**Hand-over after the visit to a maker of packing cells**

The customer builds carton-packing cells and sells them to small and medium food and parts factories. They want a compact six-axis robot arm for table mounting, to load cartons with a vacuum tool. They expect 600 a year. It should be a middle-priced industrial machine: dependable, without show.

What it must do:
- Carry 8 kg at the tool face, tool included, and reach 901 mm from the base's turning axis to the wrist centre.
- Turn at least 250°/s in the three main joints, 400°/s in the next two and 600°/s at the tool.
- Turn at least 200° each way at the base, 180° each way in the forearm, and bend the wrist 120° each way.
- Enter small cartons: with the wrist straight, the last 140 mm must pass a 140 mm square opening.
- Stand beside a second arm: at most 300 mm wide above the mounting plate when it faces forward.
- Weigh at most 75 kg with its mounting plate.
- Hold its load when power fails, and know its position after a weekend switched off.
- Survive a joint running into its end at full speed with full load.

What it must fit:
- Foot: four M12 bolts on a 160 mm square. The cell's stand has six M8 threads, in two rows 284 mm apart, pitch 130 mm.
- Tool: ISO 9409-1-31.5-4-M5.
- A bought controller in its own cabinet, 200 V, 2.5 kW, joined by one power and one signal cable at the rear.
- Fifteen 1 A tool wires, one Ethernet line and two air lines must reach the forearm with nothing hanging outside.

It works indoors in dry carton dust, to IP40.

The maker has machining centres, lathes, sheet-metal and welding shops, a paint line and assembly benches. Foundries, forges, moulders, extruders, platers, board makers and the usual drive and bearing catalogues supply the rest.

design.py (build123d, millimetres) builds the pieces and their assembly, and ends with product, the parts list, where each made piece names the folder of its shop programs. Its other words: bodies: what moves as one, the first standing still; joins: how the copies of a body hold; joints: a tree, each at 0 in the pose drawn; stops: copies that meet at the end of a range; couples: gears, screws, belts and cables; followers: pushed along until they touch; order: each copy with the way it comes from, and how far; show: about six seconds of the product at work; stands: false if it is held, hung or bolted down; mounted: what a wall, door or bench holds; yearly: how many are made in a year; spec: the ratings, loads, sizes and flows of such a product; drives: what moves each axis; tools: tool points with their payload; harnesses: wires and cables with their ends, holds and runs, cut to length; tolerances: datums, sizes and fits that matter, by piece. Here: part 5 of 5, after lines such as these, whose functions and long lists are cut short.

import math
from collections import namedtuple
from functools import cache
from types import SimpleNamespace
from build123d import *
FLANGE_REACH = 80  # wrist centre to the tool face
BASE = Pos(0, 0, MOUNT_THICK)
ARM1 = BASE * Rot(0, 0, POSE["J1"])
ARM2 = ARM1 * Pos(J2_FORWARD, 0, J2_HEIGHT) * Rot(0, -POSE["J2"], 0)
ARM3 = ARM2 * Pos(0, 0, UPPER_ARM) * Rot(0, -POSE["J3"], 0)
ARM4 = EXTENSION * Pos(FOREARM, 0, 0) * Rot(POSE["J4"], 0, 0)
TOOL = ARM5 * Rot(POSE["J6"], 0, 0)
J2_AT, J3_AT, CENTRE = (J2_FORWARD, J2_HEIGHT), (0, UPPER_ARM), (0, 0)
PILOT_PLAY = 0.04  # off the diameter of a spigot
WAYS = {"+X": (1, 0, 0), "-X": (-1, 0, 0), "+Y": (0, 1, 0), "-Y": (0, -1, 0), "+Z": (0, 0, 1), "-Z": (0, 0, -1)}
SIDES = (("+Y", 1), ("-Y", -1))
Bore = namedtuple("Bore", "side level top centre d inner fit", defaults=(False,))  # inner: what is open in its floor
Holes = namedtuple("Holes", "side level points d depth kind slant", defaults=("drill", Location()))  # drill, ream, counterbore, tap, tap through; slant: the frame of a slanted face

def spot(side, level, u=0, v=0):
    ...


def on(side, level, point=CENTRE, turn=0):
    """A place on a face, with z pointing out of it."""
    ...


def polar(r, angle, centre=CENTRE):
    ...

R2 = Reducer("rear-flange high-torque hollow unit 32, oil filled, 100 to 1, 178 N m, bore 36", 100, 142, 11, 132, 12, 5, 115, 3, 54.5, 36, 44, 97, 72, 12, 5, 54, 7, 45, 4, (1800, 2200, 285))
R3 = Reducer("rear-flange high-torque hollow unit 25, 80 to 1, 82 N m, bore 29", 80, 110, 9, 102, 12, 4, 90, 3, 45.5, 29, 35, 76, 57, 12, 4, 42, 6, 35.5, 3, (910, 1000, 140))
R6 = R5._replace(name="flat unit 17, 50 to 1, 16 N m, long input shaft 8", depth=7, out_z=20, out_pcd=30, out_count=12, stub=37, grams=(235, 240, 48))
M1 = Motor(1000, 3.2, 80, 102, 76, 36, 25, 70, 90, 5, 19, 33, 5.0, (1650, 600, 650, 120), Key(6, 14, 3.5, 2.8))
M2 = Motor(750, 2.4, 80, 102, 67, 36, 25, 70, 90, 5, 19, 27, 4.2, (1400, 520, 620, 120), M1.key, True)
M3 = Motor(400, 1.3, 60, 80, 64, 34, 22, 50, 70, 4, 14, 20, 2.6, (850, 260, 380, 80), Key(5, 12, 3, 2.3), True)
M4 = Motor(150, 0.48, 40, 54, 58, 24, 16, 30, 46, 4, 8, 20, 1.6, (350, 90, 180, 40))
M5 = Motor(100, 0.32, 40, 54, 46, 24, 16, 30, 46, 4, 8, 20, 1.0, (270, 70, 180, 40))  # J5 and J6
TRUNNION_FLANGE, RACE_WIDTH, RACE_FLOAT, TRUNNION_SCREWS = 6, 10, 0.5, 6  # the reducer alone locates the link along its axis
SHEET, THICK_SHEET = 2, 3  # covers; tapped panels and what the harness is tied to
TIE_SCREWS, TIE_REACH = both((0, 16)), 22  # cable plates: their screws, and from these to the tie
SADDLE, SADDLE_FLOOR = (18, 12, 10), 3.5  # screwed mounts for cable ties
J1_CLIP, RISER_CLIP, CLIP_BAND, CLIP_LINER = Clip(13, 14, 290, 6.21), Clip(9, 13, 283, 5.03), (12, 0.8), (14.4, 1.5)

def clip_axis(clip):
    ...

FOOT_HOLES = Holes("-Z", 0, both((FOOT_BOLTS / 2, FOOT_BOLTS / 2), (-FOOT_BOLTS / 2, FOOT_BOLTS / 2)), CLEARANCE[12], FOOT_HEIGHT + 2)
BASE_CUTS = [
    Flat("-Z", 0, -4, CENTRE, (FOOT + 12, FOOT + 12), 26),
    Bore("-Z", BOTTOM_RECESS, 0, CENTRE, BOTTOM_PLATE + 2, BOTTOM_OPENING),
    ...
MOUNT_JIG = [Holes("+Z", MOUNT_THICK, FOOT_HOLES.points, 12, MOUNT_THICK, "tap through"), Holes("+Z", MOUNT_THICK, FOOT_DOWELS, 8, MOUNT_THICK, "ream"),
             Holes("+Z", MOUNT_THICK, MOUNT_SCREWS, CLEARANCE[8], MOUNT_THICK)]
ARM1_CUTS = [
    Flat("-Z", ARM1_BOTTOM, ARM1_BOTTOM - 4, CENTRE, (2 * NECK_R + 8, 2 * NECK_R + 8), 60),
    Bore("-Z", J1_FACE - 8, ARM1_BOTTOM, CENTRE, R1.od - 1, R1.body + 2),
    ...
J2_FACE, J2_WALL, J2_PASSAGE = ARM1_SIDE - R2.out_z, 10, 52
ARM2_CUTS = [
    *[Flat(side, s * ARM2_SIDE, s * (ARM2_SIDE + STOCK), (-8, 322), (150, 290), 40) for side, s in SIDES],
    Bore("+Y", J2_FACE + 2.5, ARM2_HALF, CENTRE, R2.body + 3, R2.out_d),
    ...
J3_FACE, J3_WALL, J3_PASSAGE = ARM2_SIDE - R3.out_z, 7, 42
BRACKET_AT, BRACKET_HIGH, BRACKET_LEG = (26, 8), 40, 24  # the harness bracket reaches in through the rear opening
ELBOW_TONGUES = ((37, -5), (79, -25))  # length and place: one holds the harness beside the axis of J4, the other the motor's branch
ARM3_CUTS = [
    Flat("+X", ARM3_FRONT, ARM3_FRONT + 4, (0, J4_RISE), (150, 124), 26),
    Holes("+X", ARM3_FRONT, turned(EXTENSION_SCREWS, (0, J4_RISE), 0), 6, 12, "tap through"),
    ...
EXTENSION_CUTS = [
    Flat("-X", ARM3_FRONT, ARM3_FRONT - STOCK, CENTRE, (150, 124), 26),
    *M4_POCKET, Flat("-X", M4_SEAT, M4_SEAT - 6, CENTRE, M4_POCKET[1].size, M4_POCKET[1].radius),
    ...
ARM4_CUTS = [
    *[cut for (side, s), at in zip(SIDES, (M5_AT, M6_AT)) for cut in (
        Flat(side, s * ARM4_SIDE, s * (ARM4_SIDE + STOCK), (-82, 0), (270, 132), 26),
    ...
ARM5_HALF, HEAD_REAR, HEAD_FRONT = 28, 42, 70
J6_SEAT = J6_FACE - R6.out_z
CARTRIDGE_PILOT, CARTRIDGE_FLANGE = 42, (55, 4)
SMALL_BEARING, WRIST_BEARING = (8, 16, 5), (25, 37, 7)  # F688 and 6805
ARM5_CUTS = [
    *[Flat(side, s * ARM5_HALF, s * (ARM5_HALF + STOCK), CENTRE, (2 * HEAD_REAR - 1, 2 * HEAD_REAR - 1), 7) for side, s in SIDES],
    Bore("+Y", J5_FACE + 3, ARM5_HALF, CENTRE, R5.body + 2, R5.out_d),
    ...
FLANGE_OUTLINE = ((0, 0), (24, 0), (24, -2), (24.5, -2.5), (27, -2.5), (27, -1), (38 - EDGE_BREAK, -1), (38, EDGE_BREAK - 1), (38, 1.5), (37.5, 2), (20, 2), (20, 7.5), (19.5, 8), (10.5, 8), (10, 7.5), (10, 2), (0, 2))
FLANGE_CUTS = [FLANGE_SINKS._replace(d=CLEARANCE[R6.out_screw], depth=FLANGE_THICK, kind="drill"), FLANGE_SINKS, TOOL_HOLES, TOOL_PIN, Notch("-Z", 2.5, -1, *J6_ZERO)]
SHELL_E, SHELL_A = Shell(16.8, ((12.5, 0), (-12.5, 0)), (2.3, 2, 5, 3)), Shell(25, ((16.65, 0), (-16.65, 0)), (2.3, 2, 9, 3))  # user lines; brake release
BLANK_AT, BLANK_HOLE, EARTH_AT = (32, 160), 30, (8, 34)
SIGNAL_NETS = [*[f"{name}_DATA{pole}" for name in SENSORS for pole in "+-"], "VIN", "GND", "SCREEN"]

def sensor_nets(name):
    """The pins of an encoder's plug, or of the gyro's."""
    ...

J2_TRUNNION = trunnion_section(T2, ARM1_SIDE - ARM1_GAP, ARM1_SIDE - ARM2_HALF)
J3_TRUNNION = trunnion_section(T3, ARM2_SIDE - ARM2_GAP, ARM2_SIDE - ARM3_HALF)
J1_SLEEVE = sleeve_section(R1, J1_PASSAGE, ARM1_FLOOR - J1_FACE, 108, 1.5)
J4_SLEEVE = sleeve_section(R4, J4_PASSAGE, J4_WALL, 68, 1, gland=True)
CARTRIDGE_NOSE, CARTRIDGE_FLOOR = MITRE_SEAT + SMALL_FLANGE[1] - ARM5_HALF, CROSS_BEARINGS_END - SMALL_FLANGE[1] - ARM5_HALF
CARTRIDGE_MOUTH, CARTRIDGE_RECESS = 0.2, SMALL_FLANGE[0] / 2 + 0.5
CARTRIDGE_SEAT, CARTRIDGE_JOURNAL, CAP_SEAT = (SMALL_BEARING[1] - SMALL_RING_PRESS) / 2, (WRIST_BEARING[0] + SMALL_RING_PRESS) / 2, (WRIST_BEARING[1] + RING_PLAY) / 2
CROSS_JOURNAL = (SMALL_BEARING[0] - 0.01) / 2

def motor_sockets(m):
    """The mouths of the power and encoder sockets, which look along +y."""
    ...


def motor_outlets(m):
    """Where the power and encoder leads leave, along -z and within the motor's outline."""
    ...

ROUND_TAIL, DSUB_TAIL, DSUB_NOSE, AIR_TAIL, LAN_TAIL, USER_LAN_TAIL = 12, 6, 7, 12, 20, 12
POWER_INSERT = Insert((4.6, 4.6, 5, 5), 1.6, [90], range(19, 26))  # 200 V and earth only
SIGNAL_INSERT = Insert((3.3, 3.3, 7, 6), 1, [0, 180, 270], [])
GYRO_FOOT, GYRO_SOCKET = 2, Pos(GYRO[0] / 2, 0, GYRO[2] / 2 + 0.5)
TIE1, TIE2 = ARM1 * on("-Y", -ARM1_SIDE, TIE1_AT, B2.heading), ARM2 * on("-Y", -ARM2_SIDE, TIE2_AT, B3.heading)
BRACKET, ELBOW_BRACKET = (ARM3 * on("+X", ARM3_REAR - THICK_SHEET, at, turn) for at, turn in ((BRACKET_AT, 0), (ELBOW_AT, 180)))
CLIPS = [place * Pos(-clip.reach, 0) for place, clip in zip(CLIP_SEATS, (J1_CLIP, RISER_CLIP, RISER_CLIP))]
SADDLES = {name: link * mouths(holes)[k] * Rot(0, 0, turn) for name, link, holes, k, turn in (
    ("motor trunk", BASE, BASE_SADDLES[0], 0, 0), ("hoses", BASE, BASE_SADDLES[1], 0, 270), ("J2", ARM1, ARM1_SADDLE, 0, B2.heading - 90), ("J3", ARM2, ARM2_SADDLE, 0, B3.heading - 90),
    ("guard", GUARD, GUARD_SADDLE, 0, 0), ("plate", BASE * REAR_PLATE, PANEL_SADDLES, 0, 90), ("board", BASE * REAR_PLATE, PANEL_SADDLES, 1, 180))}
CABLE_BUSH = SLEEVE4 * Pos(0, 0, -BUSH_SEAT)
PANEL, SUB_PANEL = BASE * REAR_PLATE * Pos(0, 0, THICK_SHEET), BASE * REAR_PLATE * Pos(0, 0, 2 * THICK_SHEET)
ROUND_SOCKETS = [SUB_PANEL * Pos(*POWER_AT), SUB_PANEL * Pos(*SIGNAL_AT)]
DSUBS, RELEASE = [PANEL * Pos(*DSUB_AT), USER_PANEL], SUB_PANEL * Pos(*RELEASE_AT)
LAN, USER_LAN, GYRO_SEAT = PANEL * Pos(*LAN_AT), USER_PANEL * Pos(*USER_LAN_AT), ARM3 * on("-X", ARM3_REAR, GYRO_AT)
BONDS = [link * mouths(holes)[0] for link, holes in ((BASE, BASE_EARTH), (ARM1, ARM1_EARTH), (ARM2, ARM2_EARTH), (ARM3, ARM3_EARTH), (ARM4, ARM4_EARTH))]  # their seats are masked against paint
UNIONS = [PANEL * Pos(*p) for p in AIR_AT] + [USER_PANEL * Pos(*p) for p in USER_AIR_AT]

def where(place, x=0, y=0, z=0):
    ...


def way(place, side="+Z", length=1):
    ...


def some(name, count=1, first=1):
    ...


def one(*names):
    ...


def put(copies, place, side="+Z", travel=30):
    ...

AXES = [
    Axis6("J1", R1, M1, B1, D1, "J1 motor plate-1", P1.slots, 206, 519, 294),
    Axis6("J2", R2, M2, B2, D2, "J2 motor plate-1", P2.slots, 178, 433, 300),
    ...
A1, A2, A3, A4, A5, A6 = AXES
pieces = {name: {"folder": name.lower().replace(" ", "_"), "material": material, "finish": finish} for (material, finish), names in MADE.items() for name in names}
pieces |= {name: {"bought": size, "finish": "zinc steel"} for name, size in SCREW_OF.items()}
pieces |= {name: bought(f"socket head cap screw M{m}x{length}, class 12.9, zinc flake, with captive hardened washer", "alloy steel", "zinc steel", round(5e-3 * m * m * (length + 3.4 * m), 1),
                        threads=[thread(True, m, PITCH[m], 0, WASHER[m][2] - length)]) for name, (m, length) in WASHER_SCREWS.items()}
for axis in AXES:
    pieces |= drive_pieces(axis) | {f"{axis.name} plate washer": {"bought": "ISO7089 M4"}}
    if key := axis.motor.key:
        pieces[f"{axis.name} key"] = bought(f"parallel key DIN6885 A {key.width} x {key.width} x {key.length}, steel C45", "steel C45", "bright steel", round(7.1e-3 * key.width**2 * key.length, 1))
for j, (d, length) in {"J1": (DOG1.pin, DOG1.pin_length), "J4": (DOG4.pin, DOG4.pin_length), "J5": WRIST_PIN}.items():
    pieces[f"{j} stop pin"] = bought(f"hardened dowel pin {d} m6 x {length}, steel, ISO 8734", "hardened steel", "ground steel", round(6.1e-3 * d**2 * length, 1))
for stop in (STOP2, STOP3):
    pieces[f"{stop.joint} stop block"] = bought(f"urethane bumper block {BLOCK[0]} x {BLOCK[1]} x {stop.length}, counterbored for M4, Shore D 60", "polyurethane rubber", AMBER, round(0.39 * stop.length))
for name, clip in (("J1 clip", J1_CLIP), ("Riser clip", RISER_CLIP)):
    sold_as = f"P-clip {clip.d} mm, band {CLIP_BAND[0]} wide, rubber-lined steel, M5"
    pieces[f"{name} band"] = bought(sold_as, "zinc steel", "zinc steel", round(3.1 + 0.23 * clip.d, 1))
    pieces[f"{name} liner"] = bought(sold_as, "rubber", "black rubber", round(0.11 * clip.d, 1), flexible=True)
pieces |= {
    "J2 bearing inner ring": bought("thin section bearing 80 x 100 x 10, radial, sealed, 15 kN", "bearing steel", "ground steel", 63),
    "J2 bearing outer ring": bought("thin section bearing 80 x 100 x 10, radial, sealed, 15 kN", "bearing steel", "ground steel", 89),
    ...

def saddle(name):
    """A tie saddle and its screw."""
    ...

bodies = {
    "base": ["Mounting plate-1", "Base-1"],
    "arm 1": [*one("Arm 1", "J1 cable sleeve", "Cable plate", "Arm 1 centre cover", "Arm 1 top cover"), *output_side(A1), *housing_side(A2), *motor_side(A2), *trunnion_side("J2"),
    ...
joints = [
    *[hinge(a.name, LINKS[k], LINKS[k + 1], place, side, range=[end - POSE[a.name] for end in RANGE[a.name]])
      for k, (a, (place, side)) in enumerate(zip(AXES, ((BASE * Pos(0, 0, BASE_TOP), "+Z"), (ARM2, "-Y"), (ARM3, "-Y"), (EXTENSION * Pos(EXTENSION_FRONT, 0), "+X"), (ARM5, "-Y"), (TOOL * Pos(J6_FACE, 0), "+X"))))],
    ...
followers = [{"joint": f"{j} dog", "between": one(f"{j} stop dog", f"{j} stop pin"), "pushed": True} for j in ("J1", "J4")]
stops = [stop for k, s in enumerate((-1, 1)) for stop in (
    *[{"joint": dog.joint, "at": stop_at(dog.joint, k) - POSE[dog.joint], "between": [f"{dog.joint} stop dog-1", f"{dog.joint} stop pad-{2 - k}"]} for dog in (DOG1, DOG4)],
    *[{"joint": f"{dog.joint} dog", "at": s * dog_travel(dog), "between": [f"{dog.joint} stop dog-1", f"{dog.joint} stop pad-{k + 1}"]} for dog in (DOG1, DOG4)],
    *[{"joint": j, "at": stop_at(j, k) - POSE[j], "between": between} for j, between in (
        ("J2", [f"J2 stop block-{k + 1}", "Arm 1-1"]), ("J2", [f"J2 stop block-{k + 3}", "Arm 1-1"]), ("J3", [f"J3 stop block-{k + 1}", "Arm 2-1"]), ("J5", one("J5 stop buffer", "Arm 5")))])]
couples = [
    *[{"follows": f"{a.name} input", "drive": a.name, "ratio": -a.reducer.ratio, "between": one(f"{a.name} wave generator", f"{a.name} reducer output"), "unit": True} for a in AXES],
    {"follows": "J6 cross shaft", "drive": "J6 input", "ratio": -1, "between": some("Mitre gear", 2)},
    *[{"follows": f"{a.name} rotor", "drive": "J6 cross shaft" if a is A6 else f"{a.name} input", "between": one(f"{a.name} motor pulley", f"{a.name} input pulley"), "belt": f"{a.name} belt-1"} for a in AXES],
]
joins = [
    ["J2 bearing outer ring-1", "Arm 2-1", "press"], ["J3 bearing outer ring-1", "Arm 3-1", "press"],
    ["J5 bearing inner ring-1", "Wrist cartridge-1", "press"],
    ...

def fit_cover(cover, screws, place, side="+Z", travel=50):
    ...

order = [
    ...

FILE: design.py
    *fit_cover("Release plug-1", some("Jackscrew", 2), PANEL), *fit_cover("Inspection cover-1", some("Inspection cover screw", 2), BASE, "-Y"),
    *fit_cover("Base cover-1", some("Base cover screw", 4), BASE, travel=20),
    put(["Arm 1 top cover-1"], ARM1, "-X", 120), put(some("Arm 1 top screw", 4), ARM1, travel=12),
    *fit_cover("Arm 1 centre cover-1", some("Centre cover screw", 2), ARM1, "-X"), *fit_cover("Arm 3 rear cover-1", some("Rear cover screw", 4), ARM3, "-X"),
    *[step for arm, link, count in (("Arm 1", ARM1, 4), ("Arm 2", ARM2, 4), ("Arm 4", ARM4, 7)) for k, (side, _) in enumerate(SIDES)
      for step in fit_cover(f"{arm} side cover-{k + 1}", some(f"{arm} cover screw", count, k * count + 1), link, side)],
    *[step for k, (side, _) in enumerate(SIDES) for step in fit_cover(f"Transport plate-{k + 1}", some("Transport screw", 2, 2 * k + 1), BASE, side)],
    {"group": "mount", "steps": [{"put": ["Mounting plate-1"]}, put(one("Foot dowel", "Foot diamond pin"), BASE)]}, put(["@mount"], BASE, "-Z"),
    *[{"put": [copy], "path": [[0, 0, 36], [0, math.copysign(50, y), 0]]} for name in ("Foot washer", "Foot bolt") for copy, (_, y) in zip(some(name, 4), FOOT_HOLES.points)],
]

# ---------------------------------------------------------------- wiring
# The controller stands in its own cabinet. It holds the six servo drivers with their overload trips, and the contactors that its stop button opens.
# 200 V three-phase, drivers 1 to 6 -> power socket -> motors J1 to J6: 5.0, 4.2, 2.6, 1.6, 1.0 and 1.0 A, each with its earth.
# Protective earth -> power socket -> connector plate, base and arms 1 to 4, each with a ring under a screw of its own.
# 24 V, brake outputs 1 to 6 -> signal socket -> the links of the release plug -> spring-applied brakes, 0.4 A each.
# 24 V, motor-on output -> signal socket -> lamp board, 16 mA.
# 5 V, 0.6 A -> signal socket -> battery board (fuse, back-up cell) -> six encoders and the gyro, each with a screened, twisted data pair.
# For the tool, 15 wires of 1 A, two screened Ethernet pairs and two air tubes run from the connector plate to arm 4.
# The arm harness is a spare part of its own. Each of its ends unplugs, and passes the J1 and J4 sleeves and belts.
# It is held on or beside each of these axes, and lies free along them for 330 and 230 mm: 730 and 870 degrees a metre, of the 1000 that its thin screened pairs bear.
# The same twist shears the wall of the urethane air tubes by 3 %.
def contacts(copy, panel, tail, grid):
    pins = {str(k): where(panel * p, z=-tail) for k, p in enumerate(GridLocations(*grid).locations, 1)}
    return {"on": copy, "by": "solder", "at": where(panel, z=-tail), "out": way(panel, "-Z"), "row": way(panel, "+X"), "pins": pins}


def motor_plugs(a):
    return {f"{a.name} {what}": {"on": f"{a.name} motor brake-1", "by": plug, "at": where(a.places.motor * socket), "out": way(a.places.motor, "+Y"), "row": way(a.places.motor, "+X"),
                                 "keyed": "numbered sleeve and length of the branch", **({"after": "J6 plate screw-1"} if a.motor is M5 else {})}
            for what, plug, socket in zip(("power", "encoder"), ("Micro-Fit 2x3", "JST GH 6"), motor_sockets(a.motor))}


def motor_leads(a):
    """They come with the motor, go in ahead of it, and are plugged under the right cover."""
    j, place, tie = a.name, a.places.motor, SADDLES[a.name]
    ends = {f"{what} lead": {"on": f"{j} motor brake-1", "by": "lead", "at": where(place * outlet), "out": way(place, "-Z")} for what, outlet in zip(("power", "encoder"), motor_outlets(a.motor))}
    return {"name": f"{j} motor leads", "after": "Gyro screw-1", "ends": ends | inline(f"{j} motor leads"), "holds": {"cheek": tied(j, 6)},
            "runs": [[f"{what} lead", {"J2": 135, "J3": 125}[j], *lead(tie, (-14, -34, 2)), "cheek", 33, f"{j} {what}"] for what in ("power", "encoder")],
            "wires": [*[[net, f"power lead.{n}", end, *wire] for n, (net, _, end, *wire) in enumerate(motor_wires(AXES.index(a), a, True), 1)], *sensor_supply(j, "encoder lead", f"{j} encoder")],
            "cables": [sensor_pair(j, "encoder lead", f"{j} encoder")]}


def earth_ring(copy, seat, link, side):
    return {"on": copy, "by": "ring M4", "at": where(seat), "out": way(link, side), "row": way(seat)}


Pair = namedtuple("Pair", "harness plug link at side row body after")  # side: toward the arm harness
PAIRS = {
    "motors": Pair("Panel harness", "Mini-Fit 2x11", BASE, (-140, -54, 106), "+X", "+Z", "base", None),
    "brakes": Pair("Panel harness", "Micro-Fit 2x6", BASE, (-144, 76, 200), "+X", "+Z", "base", "Connector plate screw-1"),
    "user": Pair("Base user leads", "DF11 2x8", BASE, (-146, 56, 190), "+X", "+Y", "base", "Connector plate screw-1"),
    "user A": Pair("Arm 4 user leads", "DF11 2x4", ARM4, (-182, -54, 0), "-Z", "+X", "arm 4", "User plate screw-1"),
    "user B": Pair("Arm 4 user leads", "DF11 2x4", ARM4, (-168, -60, 0), "-Z", "+X", "arm 4", "User plate screw-1"),
    **{f"{j} {what}": Pair(f"{j} motor leads", plug, SADDLES[j], (x, 36, 12), "+Y", "+X", body, None)
       for j, body in (("J2", "arm 1"), ("J3", "arm 2")) for what, plug, x in (("power", "Micro-Fit 2x3", -12), ("encoder", "DF11 2x3", 1))},
}


def inline(harness):
    """This harness's halves of the inline pairs."""
    arm = harness == "Arm harness"
    return {name: {"by": p.plug, "at": where(p.link, *p.at), "out": way(p.link, p.side, 1 if arm else -1), "row": way(p.link, p.row), "body": p.body, "keyed": "lettered sleeve",
                   "mates": f"{p.harness if arm else 'Arm harness'}.{name}", **({"after": p.after} if p.after else {})} for name, p in PAIRS.items() if arm or p.harness == harness}


def motor_wires(k, a, moving):
    """Phases, earth and brake of one motor: from the inline pairs on, or from the panel to them. J1 stands in the base, and needs no pair."""
    j, grade = a.name, "PTFE flex" if moving else "PTFE"
    gauge = {M1: 18, M2: 18, M3: 20, M4: 24, M5: 24}[a.motor]
    cores = [*[(f"{j}_{phase}", f"power.{3 * k + n}", f"motors.{4 * k + n - 4}", f"AWG{gauge} {grade} 600 V {colour}", a.motor.amps)
               for n, (phase, colour) in enumerate(zip("UVW", ("red", "white", "black")), 1)],
             ("PE", f"power.{POWER_INSERT.earths[k]}", f"motors.{4 * k}", f"AWG{gauge} {grade} 600 V green-yellow"),
             *[(f"{j}_BRAKE{pole}", f"release.{2 * k + n + 12}", f"brakes.{2 * k + n - 2}", f"AWG26 {grade} {colour}", 0.4) for n, pole, colour in BRAKE_POLES]]
    return [[net, pair if moving else socket, f"{j} power.{n}" if moving or a is A1 else pair, *wire] for n, (net, socket, pair, *wire) in enumerate(cores, 1)]


def screened_pair(start, end, *cores):
    return {"kind": "1x2x0.08 screened robot cable", "d": PAIR_CABLE, "from": start, "to": end, "cores": [[net, str(a), str(b), colour, 0.05] for net, a, b, colour in cores]}


def sensor_pair(name, start, end, first=0):
    colours = {f"{name}_DATA+": "blue", f"{name}_DATA-": "violet", "SCREEN": "grey"}  # grey: the screen's drain wire
    return screened_pair(start, end, *[(net, first + n, n, colours[net]) for n, net in enumerate(sensor_nets(name), 1) if net in colours])


def sensor_supply(name, start, end, first=0):
    colours = {"+5V": "red", "GND": "black", "VBAT": "orange"}
    return [[net, f"{start}.{first + n}", f"{end}.{n}", f"AWG28 PTFE flex {colours[net]}", 0.08] for n, net in enumerate(sensor_nets(name), 1) if net in colours]


def lead(link, *points):
    return [where(link, *point) for point in points]


def breakout(link, point, side):
    return {"at": where(link, *point), "along": way(link, side)}


def tied(name, d):
    """A bundle of that size on a saddle."""
    return {"tie": saddle(name)[0], **breakout(SADDLES[name], (0, 0, SADDLE[2] + d / 2), "+Y")}


def clipped(copy, k, clip):
    return {"by": copy, **breakout(CLIPS[k], (0, 0, clip_axis(clip)), "+Y"), "after": copy}


def braided(*via):
    """A run across a joint: its wires lie loose and greased in a braid, so that each twists by itself over the whole length."""
    return {"via": list(via), "cover": "braid"}


BRAKE_POLES, BOND_WIRE = ((1, "+", "yellow"), (2, "-", "brown")), "AWG16 PTFE flex 600 V green-yellow"
AIR_TUBE, PAIR_CABLE = 4, 2  # the pairs are torsion cable with a served screen and a thin FEP jacket
USER_PINS = {n: f"user A.{n}" if n <= 8 else f"user B.{n - 8}" for n in range(1, 16)}
BUNDLE = 18  # room for the bundle in a tie
ARM_SENSORS = [*[(a.name, "battery out", f"{a.name} encoder", 6 * k) for k, a in enumerate(AXES[1:])], ("GYRO", "gyro out", "gyro")]
panel_harness = {
    "name": "Panel harness", "after": "Bonding screw-5",
    "ends": {
        "power": contacts("Power socket-1", ROUND_SOCKETS[0], ROUND_TAIL, POWER_INSERT.pins), "signal": contacts("Signal socket-1", ROUND_SOCKETS[1], ROUND_TAIL, SIGNAL_INSERT.pins),
        "release": contacts("Release socket-1", RELEASE, DSUB_TAIL, SHELL_A.pins), **motor_plugs(A1), **inline("Panel harness"),
        "earth": earth_ring("Earth screw-1", PANEL * on("-Z", -THICK_SHEET, EARTH_AT), BASE, "+Z"), "base earth": earth_ring("Bonding screw-1", BONDS[0], BASE, "-Z"),
        "battery in": {"board": "Battery board-1", "ref": "J1"}, "J1 out": {"board": "Battery board-1", "ref": "J3"},
    },
    "holds": {"sockets": breakout(BASE, (-162, 66, 84), "+X"), "upper": breakout(BASE, (-186, 68, 132), "+Z"), "plate": tied("plate", 8), "board": tied("board", 6)},
    "runs": [
        ["power", 46, "sockets"], ["sockets", 110, *lead(BASE, (-178, 50, 88), (-182, 20, 70)), "earth"], ["sockets", 65, *lead(BASE, (-176, 68, 100)), "base earth"],
        ["sockets", 70, *lead(BASE, (-180, 50, 90)), "plate", 95, *lead(BASE, (-184, -40, 104)), "motors"],
        ["sockets", 65, *lead(BASE, (-134, 72, 72)), "J1 power"], ["sockets", 65, *lead(BASE, (-124, 76, 74)), "J1 encoder"],
        ["sockets", 65, *lead(BASE, (-184, 68, 98)), "upper"], ["signal", 36, "upper"], ["release", 55, *lead(BASE, (-186, 52, 156)), "upper"],
        ["upper", 90, *lead(BASE, (-180, 74, 180)), "brakes"], ["upper", 95, *lead(BASE, (-178, 50, 142), (-182, 24, 122)), "board"],
        ["board", 80, *lead(BASE, (-170, 10, 184)), "battery in"], ["board", 110, *lead(BASE, (-170, 10, 176), (-164, -20, 190)), "J1 out"],
    ],
    "wires": [
        *[wire for k, a in enumerate(AXES) for wire in motor_wires(k, a, False)],
        ["PE", "power.25", "earth.1", BOND_WIRE], ["PE", "earth.1", "base earth.1", BOND_WIRE], ["PE", "base earth.1", "motors.21", BOND_WIRE],
        *[[net, f"signal.{n}", f"battery in.{n}", *(("AWG24 PTFE " + {"VIN": "red", "GND": "black", "SCREEN": "grey"}[net], 0.6) if "DATA" not in net
                                                    else ("AWG28 PTFE twisted pair " + ("blue" if n % 2 else "violet"), 0.05))] for n, net in enumerate(SIGNAL_NETS, 1)],
        *[[f"{a.name}_LIFT{pole}", f"signal.{2 * k + n + 24}", f"release.{2 * k + n}", f"AWG26 PTFE {colour}", 0.4] for k, a in enumerate(AXES) for n, pole, colour in BRAKE_POLES],
        ["LAMP", "signal.37", "brakes.11", "AWG26 PTFE orange", 0.02], ["GND", "signal.38", "brakes.12", "AWG26 PTFE black", 0.02], *sensor_supply("J1", "J1 out", "J1 encoder"),
    ],
    "cables": [sensor_pair("J1", "J1 out", "J1 encoder")],
}
base_user_leads = {
    "name": "Base user leads", "after": "Connector plate screw-1",  # it comes with the plate, and is plugged through the base's top
    "ends": {"user in": contacts("D-sub socket-1", DSUBS[0], DSUB_TAIL, SHELL_E.pins), **inline("Base user leads")},
    "runs": [["user in", 55, "user"]],
    "wires": [[f"USER{n}", f"user in.{n}", f"user.{n}", "AWG28 PTFE grey", 1] for n in USER_PINS],
}
arm_4_user_leads = {
    "name": "Arm 4 user leads", "after": "User plate screw-1",  # it comes with the plate, and is plugged under the right cover
    "ends": {"user out": contacts("D-sub socket-2", DSUBS[1], DSUB_TAIL, SHELL_E.pins), **inline("Arm 4 user leads")},
    "runs": [["user out", 90, *lead(ARM4, (-165, -20, 39), (-178, -48, 30)), "user A"], ["user out", 90, *lead(ARM4, (-160, -20, 39), (-168, -52, 30)), "user B"]],
    "wires": [[f"USER{n}", f"user out.{n}", pin, "AWG28 PTFE grey", 1] for n, pin in USER_PINS.items()],
}
LINK_EARTHS = ["motors.21", *[f"earth {k}.1" for k in range(1, 5)]]
arm_harness = {
    "name": "Arm harness", "after": "Gyro screw-1",
    "ends": {
        **inline("Arm harness"), **{name: end for a in AXES[3:] for name, end in motor_plugs(a).items()},
        **{f"air {k}": {"on": f"Air union-{k}", "by": "fitting", "at": where(p, z=-AIR_TAIL), "out": way(p, "-Z")} for k, p in enumerate(UNIONS, 1)},
        **{f"earth {k}": {**earth_ring(f"Bonding screw-{k + 1}", BONDS[k], link, side), "after": f"Bonding screw-{k + 1}"}
           for k, (link, side) in enumerate(((TIE1, "-Y"), (TIE2, "-Y"), (ARM3, "-Y"), (ARM4, "-Z")), 1)},
        **{name: {"board": "Battery board-1", "ref": ref, "after": "Connector plate screw-1"} for name, ref in (("battery out", "J2"), ("gyro out", "J4"))},
        "lamp": {"board": "Lamp board-1", "ref": "J1"},
        "gyro": {"on": "Gyro sensor-1", "by": "JST GH 5", "at": where(GYRO_SEAT * GYRO_SOCKET), "out": way(GYRO_SEAT, "+X"), "row": way(GYRO_SEAT, "+Y")},
        "LAN in": {"on": "Ethernet coupler-1", "by": "RJ45", "at": where(LAN, z=-LAN_TAIL), "out": way(LAN, "-Z"), "row": way(LAN, "+X"), "after": "Connector plate screw-1"},
        "LAN out": contacts("Ethernet socket-1", USER_LAN, USER_LAN_TAIL, (2.3, 2.3, 2, 2)),
    },
    "holds": {  # a strip of silicone sheet pads the bundle under each tie, and is not drawn
        "base": clipped("J1 clip liner-1", 0, J1_CLIP), "column": clipped("Riser clip liner-1", 1, RISER_CLIP), "panel": clipped("Riser clip liner-2", 2, RISER_CLIP),
        "motor trunk": tied("motor trunk", 8), "hoses": tied("hoses", 8), "guard": {**tied("guard", 8), "after": "Guard screw-1"},
        "arm 1": {"tie": "Cable plate-1", "at": where(TIE1, -TIE_REACH, 0, THICK_SHEET + BUNDLE / 2), "along": way(TIE1, "+X")},
        "arm 2": {"tie": "Cable plate-2", "at": where(TIE2, -TIE_REACH, 0, THICK_SHEET + BUNDLE / 2), "along": way(TIE2, "+X")},
        "arm 3": {"tie": "Cable bracket-1", "at": where(BRACKET, 1 - BUNDLE / 2, 0, BRACKET_HIGH - 10), "along": way(BRACKET, "-Z")},
        **{name: {"tie": "Elbow bracket-1", **breakout(ELBOW_BRACKET, (x, at, length - 10), "+Z")} for name, x, (length, at) in zip(("elbow", "J4"), (-6, THICK_SHEET + 3.5), ELBOW_TONGUES)},
        "arm 4": {"by": "Cable bush-1", "at": where(CABLE_BUSH), "along": way(CABLE_BUSH), "after": "Cable bush-1"},
    },
    "runs": [
        ["battery out", 110, *lead(BASE, (-140, -40, 208)), "guard"], ["gyro out", 85, *lead(BASE, (-140, -14, 208)), "guard"], ["guard", 90, *lead(BASE, (-112, 54, 214)), "panel"],
        ["LAN in", 90, "panel"], ["user", 60, "panel"], ["brakes", 50, "panel"],
        ["panel", 125, *lead(BASE, (-84, 60, 128)), "column", 135, *lead(BASE, (-58, 30, 34), (-26, 13, 13)), "base"],
        ["motors", 75, "motor trunk", 145, *lead(BASE, (-62, -39, 32), (-26, -16, 13)), "base"],
        ["air 1", 125, *lead(BASE, (-156, 80, 30)), "hoses"], ["air 2", 125, *lead(BASE, (-160, 70, 42)), "hoses"], ["hoses", 145, *lead(BASE, (-76, 30, 22), (-32, 2, 13)), "base"],
        braided("base", 475, *lead(ARM1, (0, 0, 170), (0, 0, 262), (0, -28, 298), (0, -65, 322), (10, -96, 345)), "arm 1"),
        braided("arm 1", 470, *lead(ARM1, (75, -110, 436), (96, -82, 466)), *lead(ARM2, (0, -40, 15), (-6, -20, 80), (-10, -28, 150), (-14, -58, 208), (-14, -88, 238)), "arm 2"),
        *[[hold, length, *lead(tie, (10, -10, 10)), *lead(SADDLES[j], (-24, 60, 12)), f"{j} {what}"]
          for hold, tie, j, lengths in (("arm 1", TIE1, "J2", (105, 120)), ("arm 2", TIE2, "J3", (85, 100))) for what, length in zip(("power", "encoder"), lengths)],
        *[[f"arm {k}", 60, *lead(tie, (6, 6, 10)), f"earth {k}"] for k, tie in ((1, TIE1), (2, TIE2))],
        braided("arm 2", 300, *lead(ARM2, (-4, -103, 360), (0, -78, 395)), *lead(ARM3, (10, -40, 0), (20, -8, 0), (4, 16, 6)), "arm 3"),
        {"via": ["arm 3", 145, *lead(ARM3, (-50, 20, 22), (-60, 0, 52), (-46, -22, 58)), "J4"], "cover": "sleeve"}, ["J4", 70, "J4 power"], ["J4", 70, "J4 encoder"],
        ["arm 3", 130, *lead(ARM3, (-46, 24, 22), (-36, 18, 46), (-16, 4, 54)), "lamp"], ["arm 3", 65, *lead(ARM3, (-56, 16, 22)), "earth 3"],
        ["arm 3", 90, *lead(ARM3, (-60, 8, -2)), "gyro"],
        ["arm 3", 120, *lead(ARM3, (-56, 20, 6), (-74, 5, 22), (-56, -8, 39)), "elbow"], braided("elbow", 260, "arm 4"),
        ["arm 4", 65, *lead(ARM4, (-178, -20, 8), (-172, -28, 22)), "J5 power"], ["arm 4", 55, "J6 power"], *[["arm 4", 50, f"{j} encoder"] for j in ("J5", "J6")],
        ["arm 4", 95, *lead(ARM4, (-178, -16, -16), (-181, -44, -26)), "user A"], ["arm 4", 100, *lead(ARM4, (-174, -16, -16), (-174, -48, -26)), "user B"],
        ["arm 4", 90, *lead(ARM4, (-176, 20, -6), (-182, 48, -8)), "earth 4"], ["arm 4", 145, *lead(ARM4, (-168, 8, -8), (-170, 28, 4)), "LAN out"],
        ["arm 4", 100, *lead(ARM4, (-164, 4, -8), (-160, 20, 10)), "air 3"], ["arm 4", 70, *lead(ARM4, (-172, -2, 12)), "air 4"],
    ],
    "wires": [
        *[wire for k, a in enumerate(AXES[1:], 1) for wire in motor_wires(k, a, True)],
        *[["PE", start, end, BOND_WIRE] for start, end in zip(LINK_EARTHS, LINK_EARTHS[1:])],
        ["LAMP", "brakes.11", "lamp.1", "AWG26 PTFE flex orange", 0.02], ["GND", "brakes.12", "lamp.2", "AWG26 PTFE flex black", 0.02],
        *[[f"USER{n}", f"user.{n}", pin, "AWG28 PTFE flex grey", 1] for n, pin in USER_PINS.items()],
        *[wire for sensor in ARM_SENSORS for wire in sensor_supply(*sensor)],
    ],
    "cables": [
        *[sensor_pair(*sensor) for sensor in ARM_SENSORS],
        screened_pair("LAN in", "LAN out", ("TX+", 1, 1, "yellow"), ("TX-", 2, 3, "orange")), screened_pair("LAN in", "LAN out", ("RX+", 3, 2, "white"), ("RX-", 6, 4, "blue")),
        *[{"kind": "PU hose 4x2.5", "d": AIR_TUBE, "from": f"air {k}", "to": f"air {k + 2}"} for k in (1, 2)],
    ],
}


# ---------------------------------------------------------------- tolerances
def pin_holes(side, level, points):
    position = 0.1 if side in dict(SIDES) else 0.05  # zero pins lie across the arm; the others are dowels
    return [{"at": list(spot(side, level, *point)), "size": "H7", "position": position} for point in points]


def bore_skin(bore):
    return list(spot(bore.side, (bore.level + bore.top) / 2, *polar(bore.d / 2, 90, bore.centre)))


def fits(cuts, pilot=None, in_line=None):
    """Pilots are H7, and bearing seats JS6 on the size that has their press in it. Reamed holes take dowels and zero pins."""
    bores = [{"at": bore_skin(b), "size": "JS6" if b.d % 1 else "H7", "position": in_line if pilot and b.centre == CENTRE and b.d != pilot else 0.06}  # closer where the pilot is their datum
             for b in cuts if isinstance(b, Bore) and b.fit]
    return bores + [hole for h in cuts if isinstance(h, Holes) and h.kind == "ream" for hole in pin_holes(h.side, h.level - 3 * sum(WAYS[h.side]), h.points)]


def placed(side, level, point, within=0.05):
    return {"at": list(spot(side, level, *point)), "place": within}


def seat(r, z, size, position=0.02):
    """A turned face. Its play or press is in the size as drawn, so that most bands lie evenly about it."""
    return {"at": [0, r, z], "size": size, "position": position}


def trunnion_fits(section):
    (body, under), (journal, shoulder) = section[4], section[9]
    return [seat(journal, shoulder - RACE_WIDTH / 2, "js6"), seat(body, under - 4, "js8", 0.05)]

tolerances = {name: {"general": "ISO 2768-mK", "features": features} for name, features in {
    "Base": fits(BASE_CUTS), "Mounting plate": fits(MOUNT_JIG), "Arm 1": fits(ARM1_CUTS), "Arm 2": fits(ARM2_CUTS, R2.out_d, 0.05), "Arm 3": fits(ARM3_CUTS, R3.out_d, 0.03),
    "Arm 3 extension": fits(EXTENSION_CUTS), "Arm 4": fits(ARM4_CUTS),
    "Arm 5": [*fits(ARM5_CUTS), placed("-Y", -ARM5_HALF, (0, CARTRIDGE_FLANGE[0] / 2)), placed("+X", J6_SEAT, (0, R6.pcd / 2))],
    "J2 trunnion": trunnion_fits(J2_TRUNNION), "J3 trunnion": trunnion_fits(J3_TRUNNION),
    "Wrist cartridge": [placed("-Z", CARTRIDGE_NOSE, (CARTRIDGE_RECESS, 0)), seat(CARTRIDGE_SEAT, 0, "JS6"), seat(CARTRIDGE_JOURNAL, 13, "js6"), seat((CARTRIDGE_PILOT - PILOT_PLAY) / 2, -2, "js7", 0.03)],
    "Wrist bearing cap": [seat(CAP_SEAT, 4, "JS6")],
    "Cross shaft": [seat(CROSS_JOURNAL, -10, "js6"), seat(SMALL_BEARING[0] / 2, 4, "h7")],
    "J1 cable sleeve": [seat(J1_SLEEVE[2][0], -3, "js8", 0.1)], "J4 cable sleeve": [seat(J4_SLEEVE[2][0], -3, "js9", 0.1)],
    "Tool flange": [{"at": [FLANGE_OUTLINE[10][0], 0, 5], "size": "h8"}, {"at": [FLANGE_OUTLINE[15][0], 0, 5], "size": "H7", "position": 0.02}, seat(FLANGE_OUTLINE[1][0], -1, "H7", 0.03), *fits(FLANGE_CUTS)],
}.items()}
for name, face, r in (("Arm 2", J2_FACE, R2), ("Arm 3", J3_FACE, R3)):  # the support bearing's seat is placed from the reducer's face and pilot
    tolerances[name]["datums"] = [[0, face, r.out_d / 2 - 2], [0, face + 1, r.out_d / 2]]
product = {
    "name": "Six-axis compact industrial robot arm, 901 mm reach, 8 kg payload",
    "yearly": 600,
    "pieces": pieces,
    "bodies": bodies,
    "joins": joins,
    "joints": joints,
    "couples": couples,
    "followers": followers,
    "stops": stops,
    "drives": [{"joint": a.name, "by": one(f"{a.name} motor stator", f"{a.name} motor rotor"), "rated": a.rated, "peak": a.peak, "speed": a.speed, "brake": True, **({"with": "J5"} if a is A6 else {})} for a in AXES],
    "tools": [{"on": "Tool flange-1", "at": where(TOOL, FLANGE_REACH), "payload_kg": 8}],
    "order": order,
    "harnesses": [arm_harness, panel_harness, base_user_leads, arm_4_user_leads, motor_leads(A2), motor_leads(A3)],
    "tolerances": tolerances,
    "show": [
        {"move": {"J2": -16, "J3": -4, "J5": 20}, "seconds": 1},
        {"move": {"J1": 70, "J2": 20, "J3": 20, "J4": 110, "J5": 150, "J6": 180}, "seconds": 1.6},
        {"move": {"J1": 140, "J2": -24, "J3": -6, "J4": 0, "J5": 30, "J6": -180}, "seconds": 1.6},
        {"move": {"J1": 0, "J2": 0, "J3": 0, "J4": 0, "J5": 0, "J6": 0}, "seconds": 1.6},
    ],
    "stands": False,
    "mounted": ["Mounting plate-1"],  # by six M8 screws that belong to the stand
    "spec": {"grams": 52000 + 14700,
             "volts": 200, "watts": 2500, "ip": 40, "mates": [["Tool flange-1", "PCD 31.5"], ["Base-1", "holes 160"]]},
}
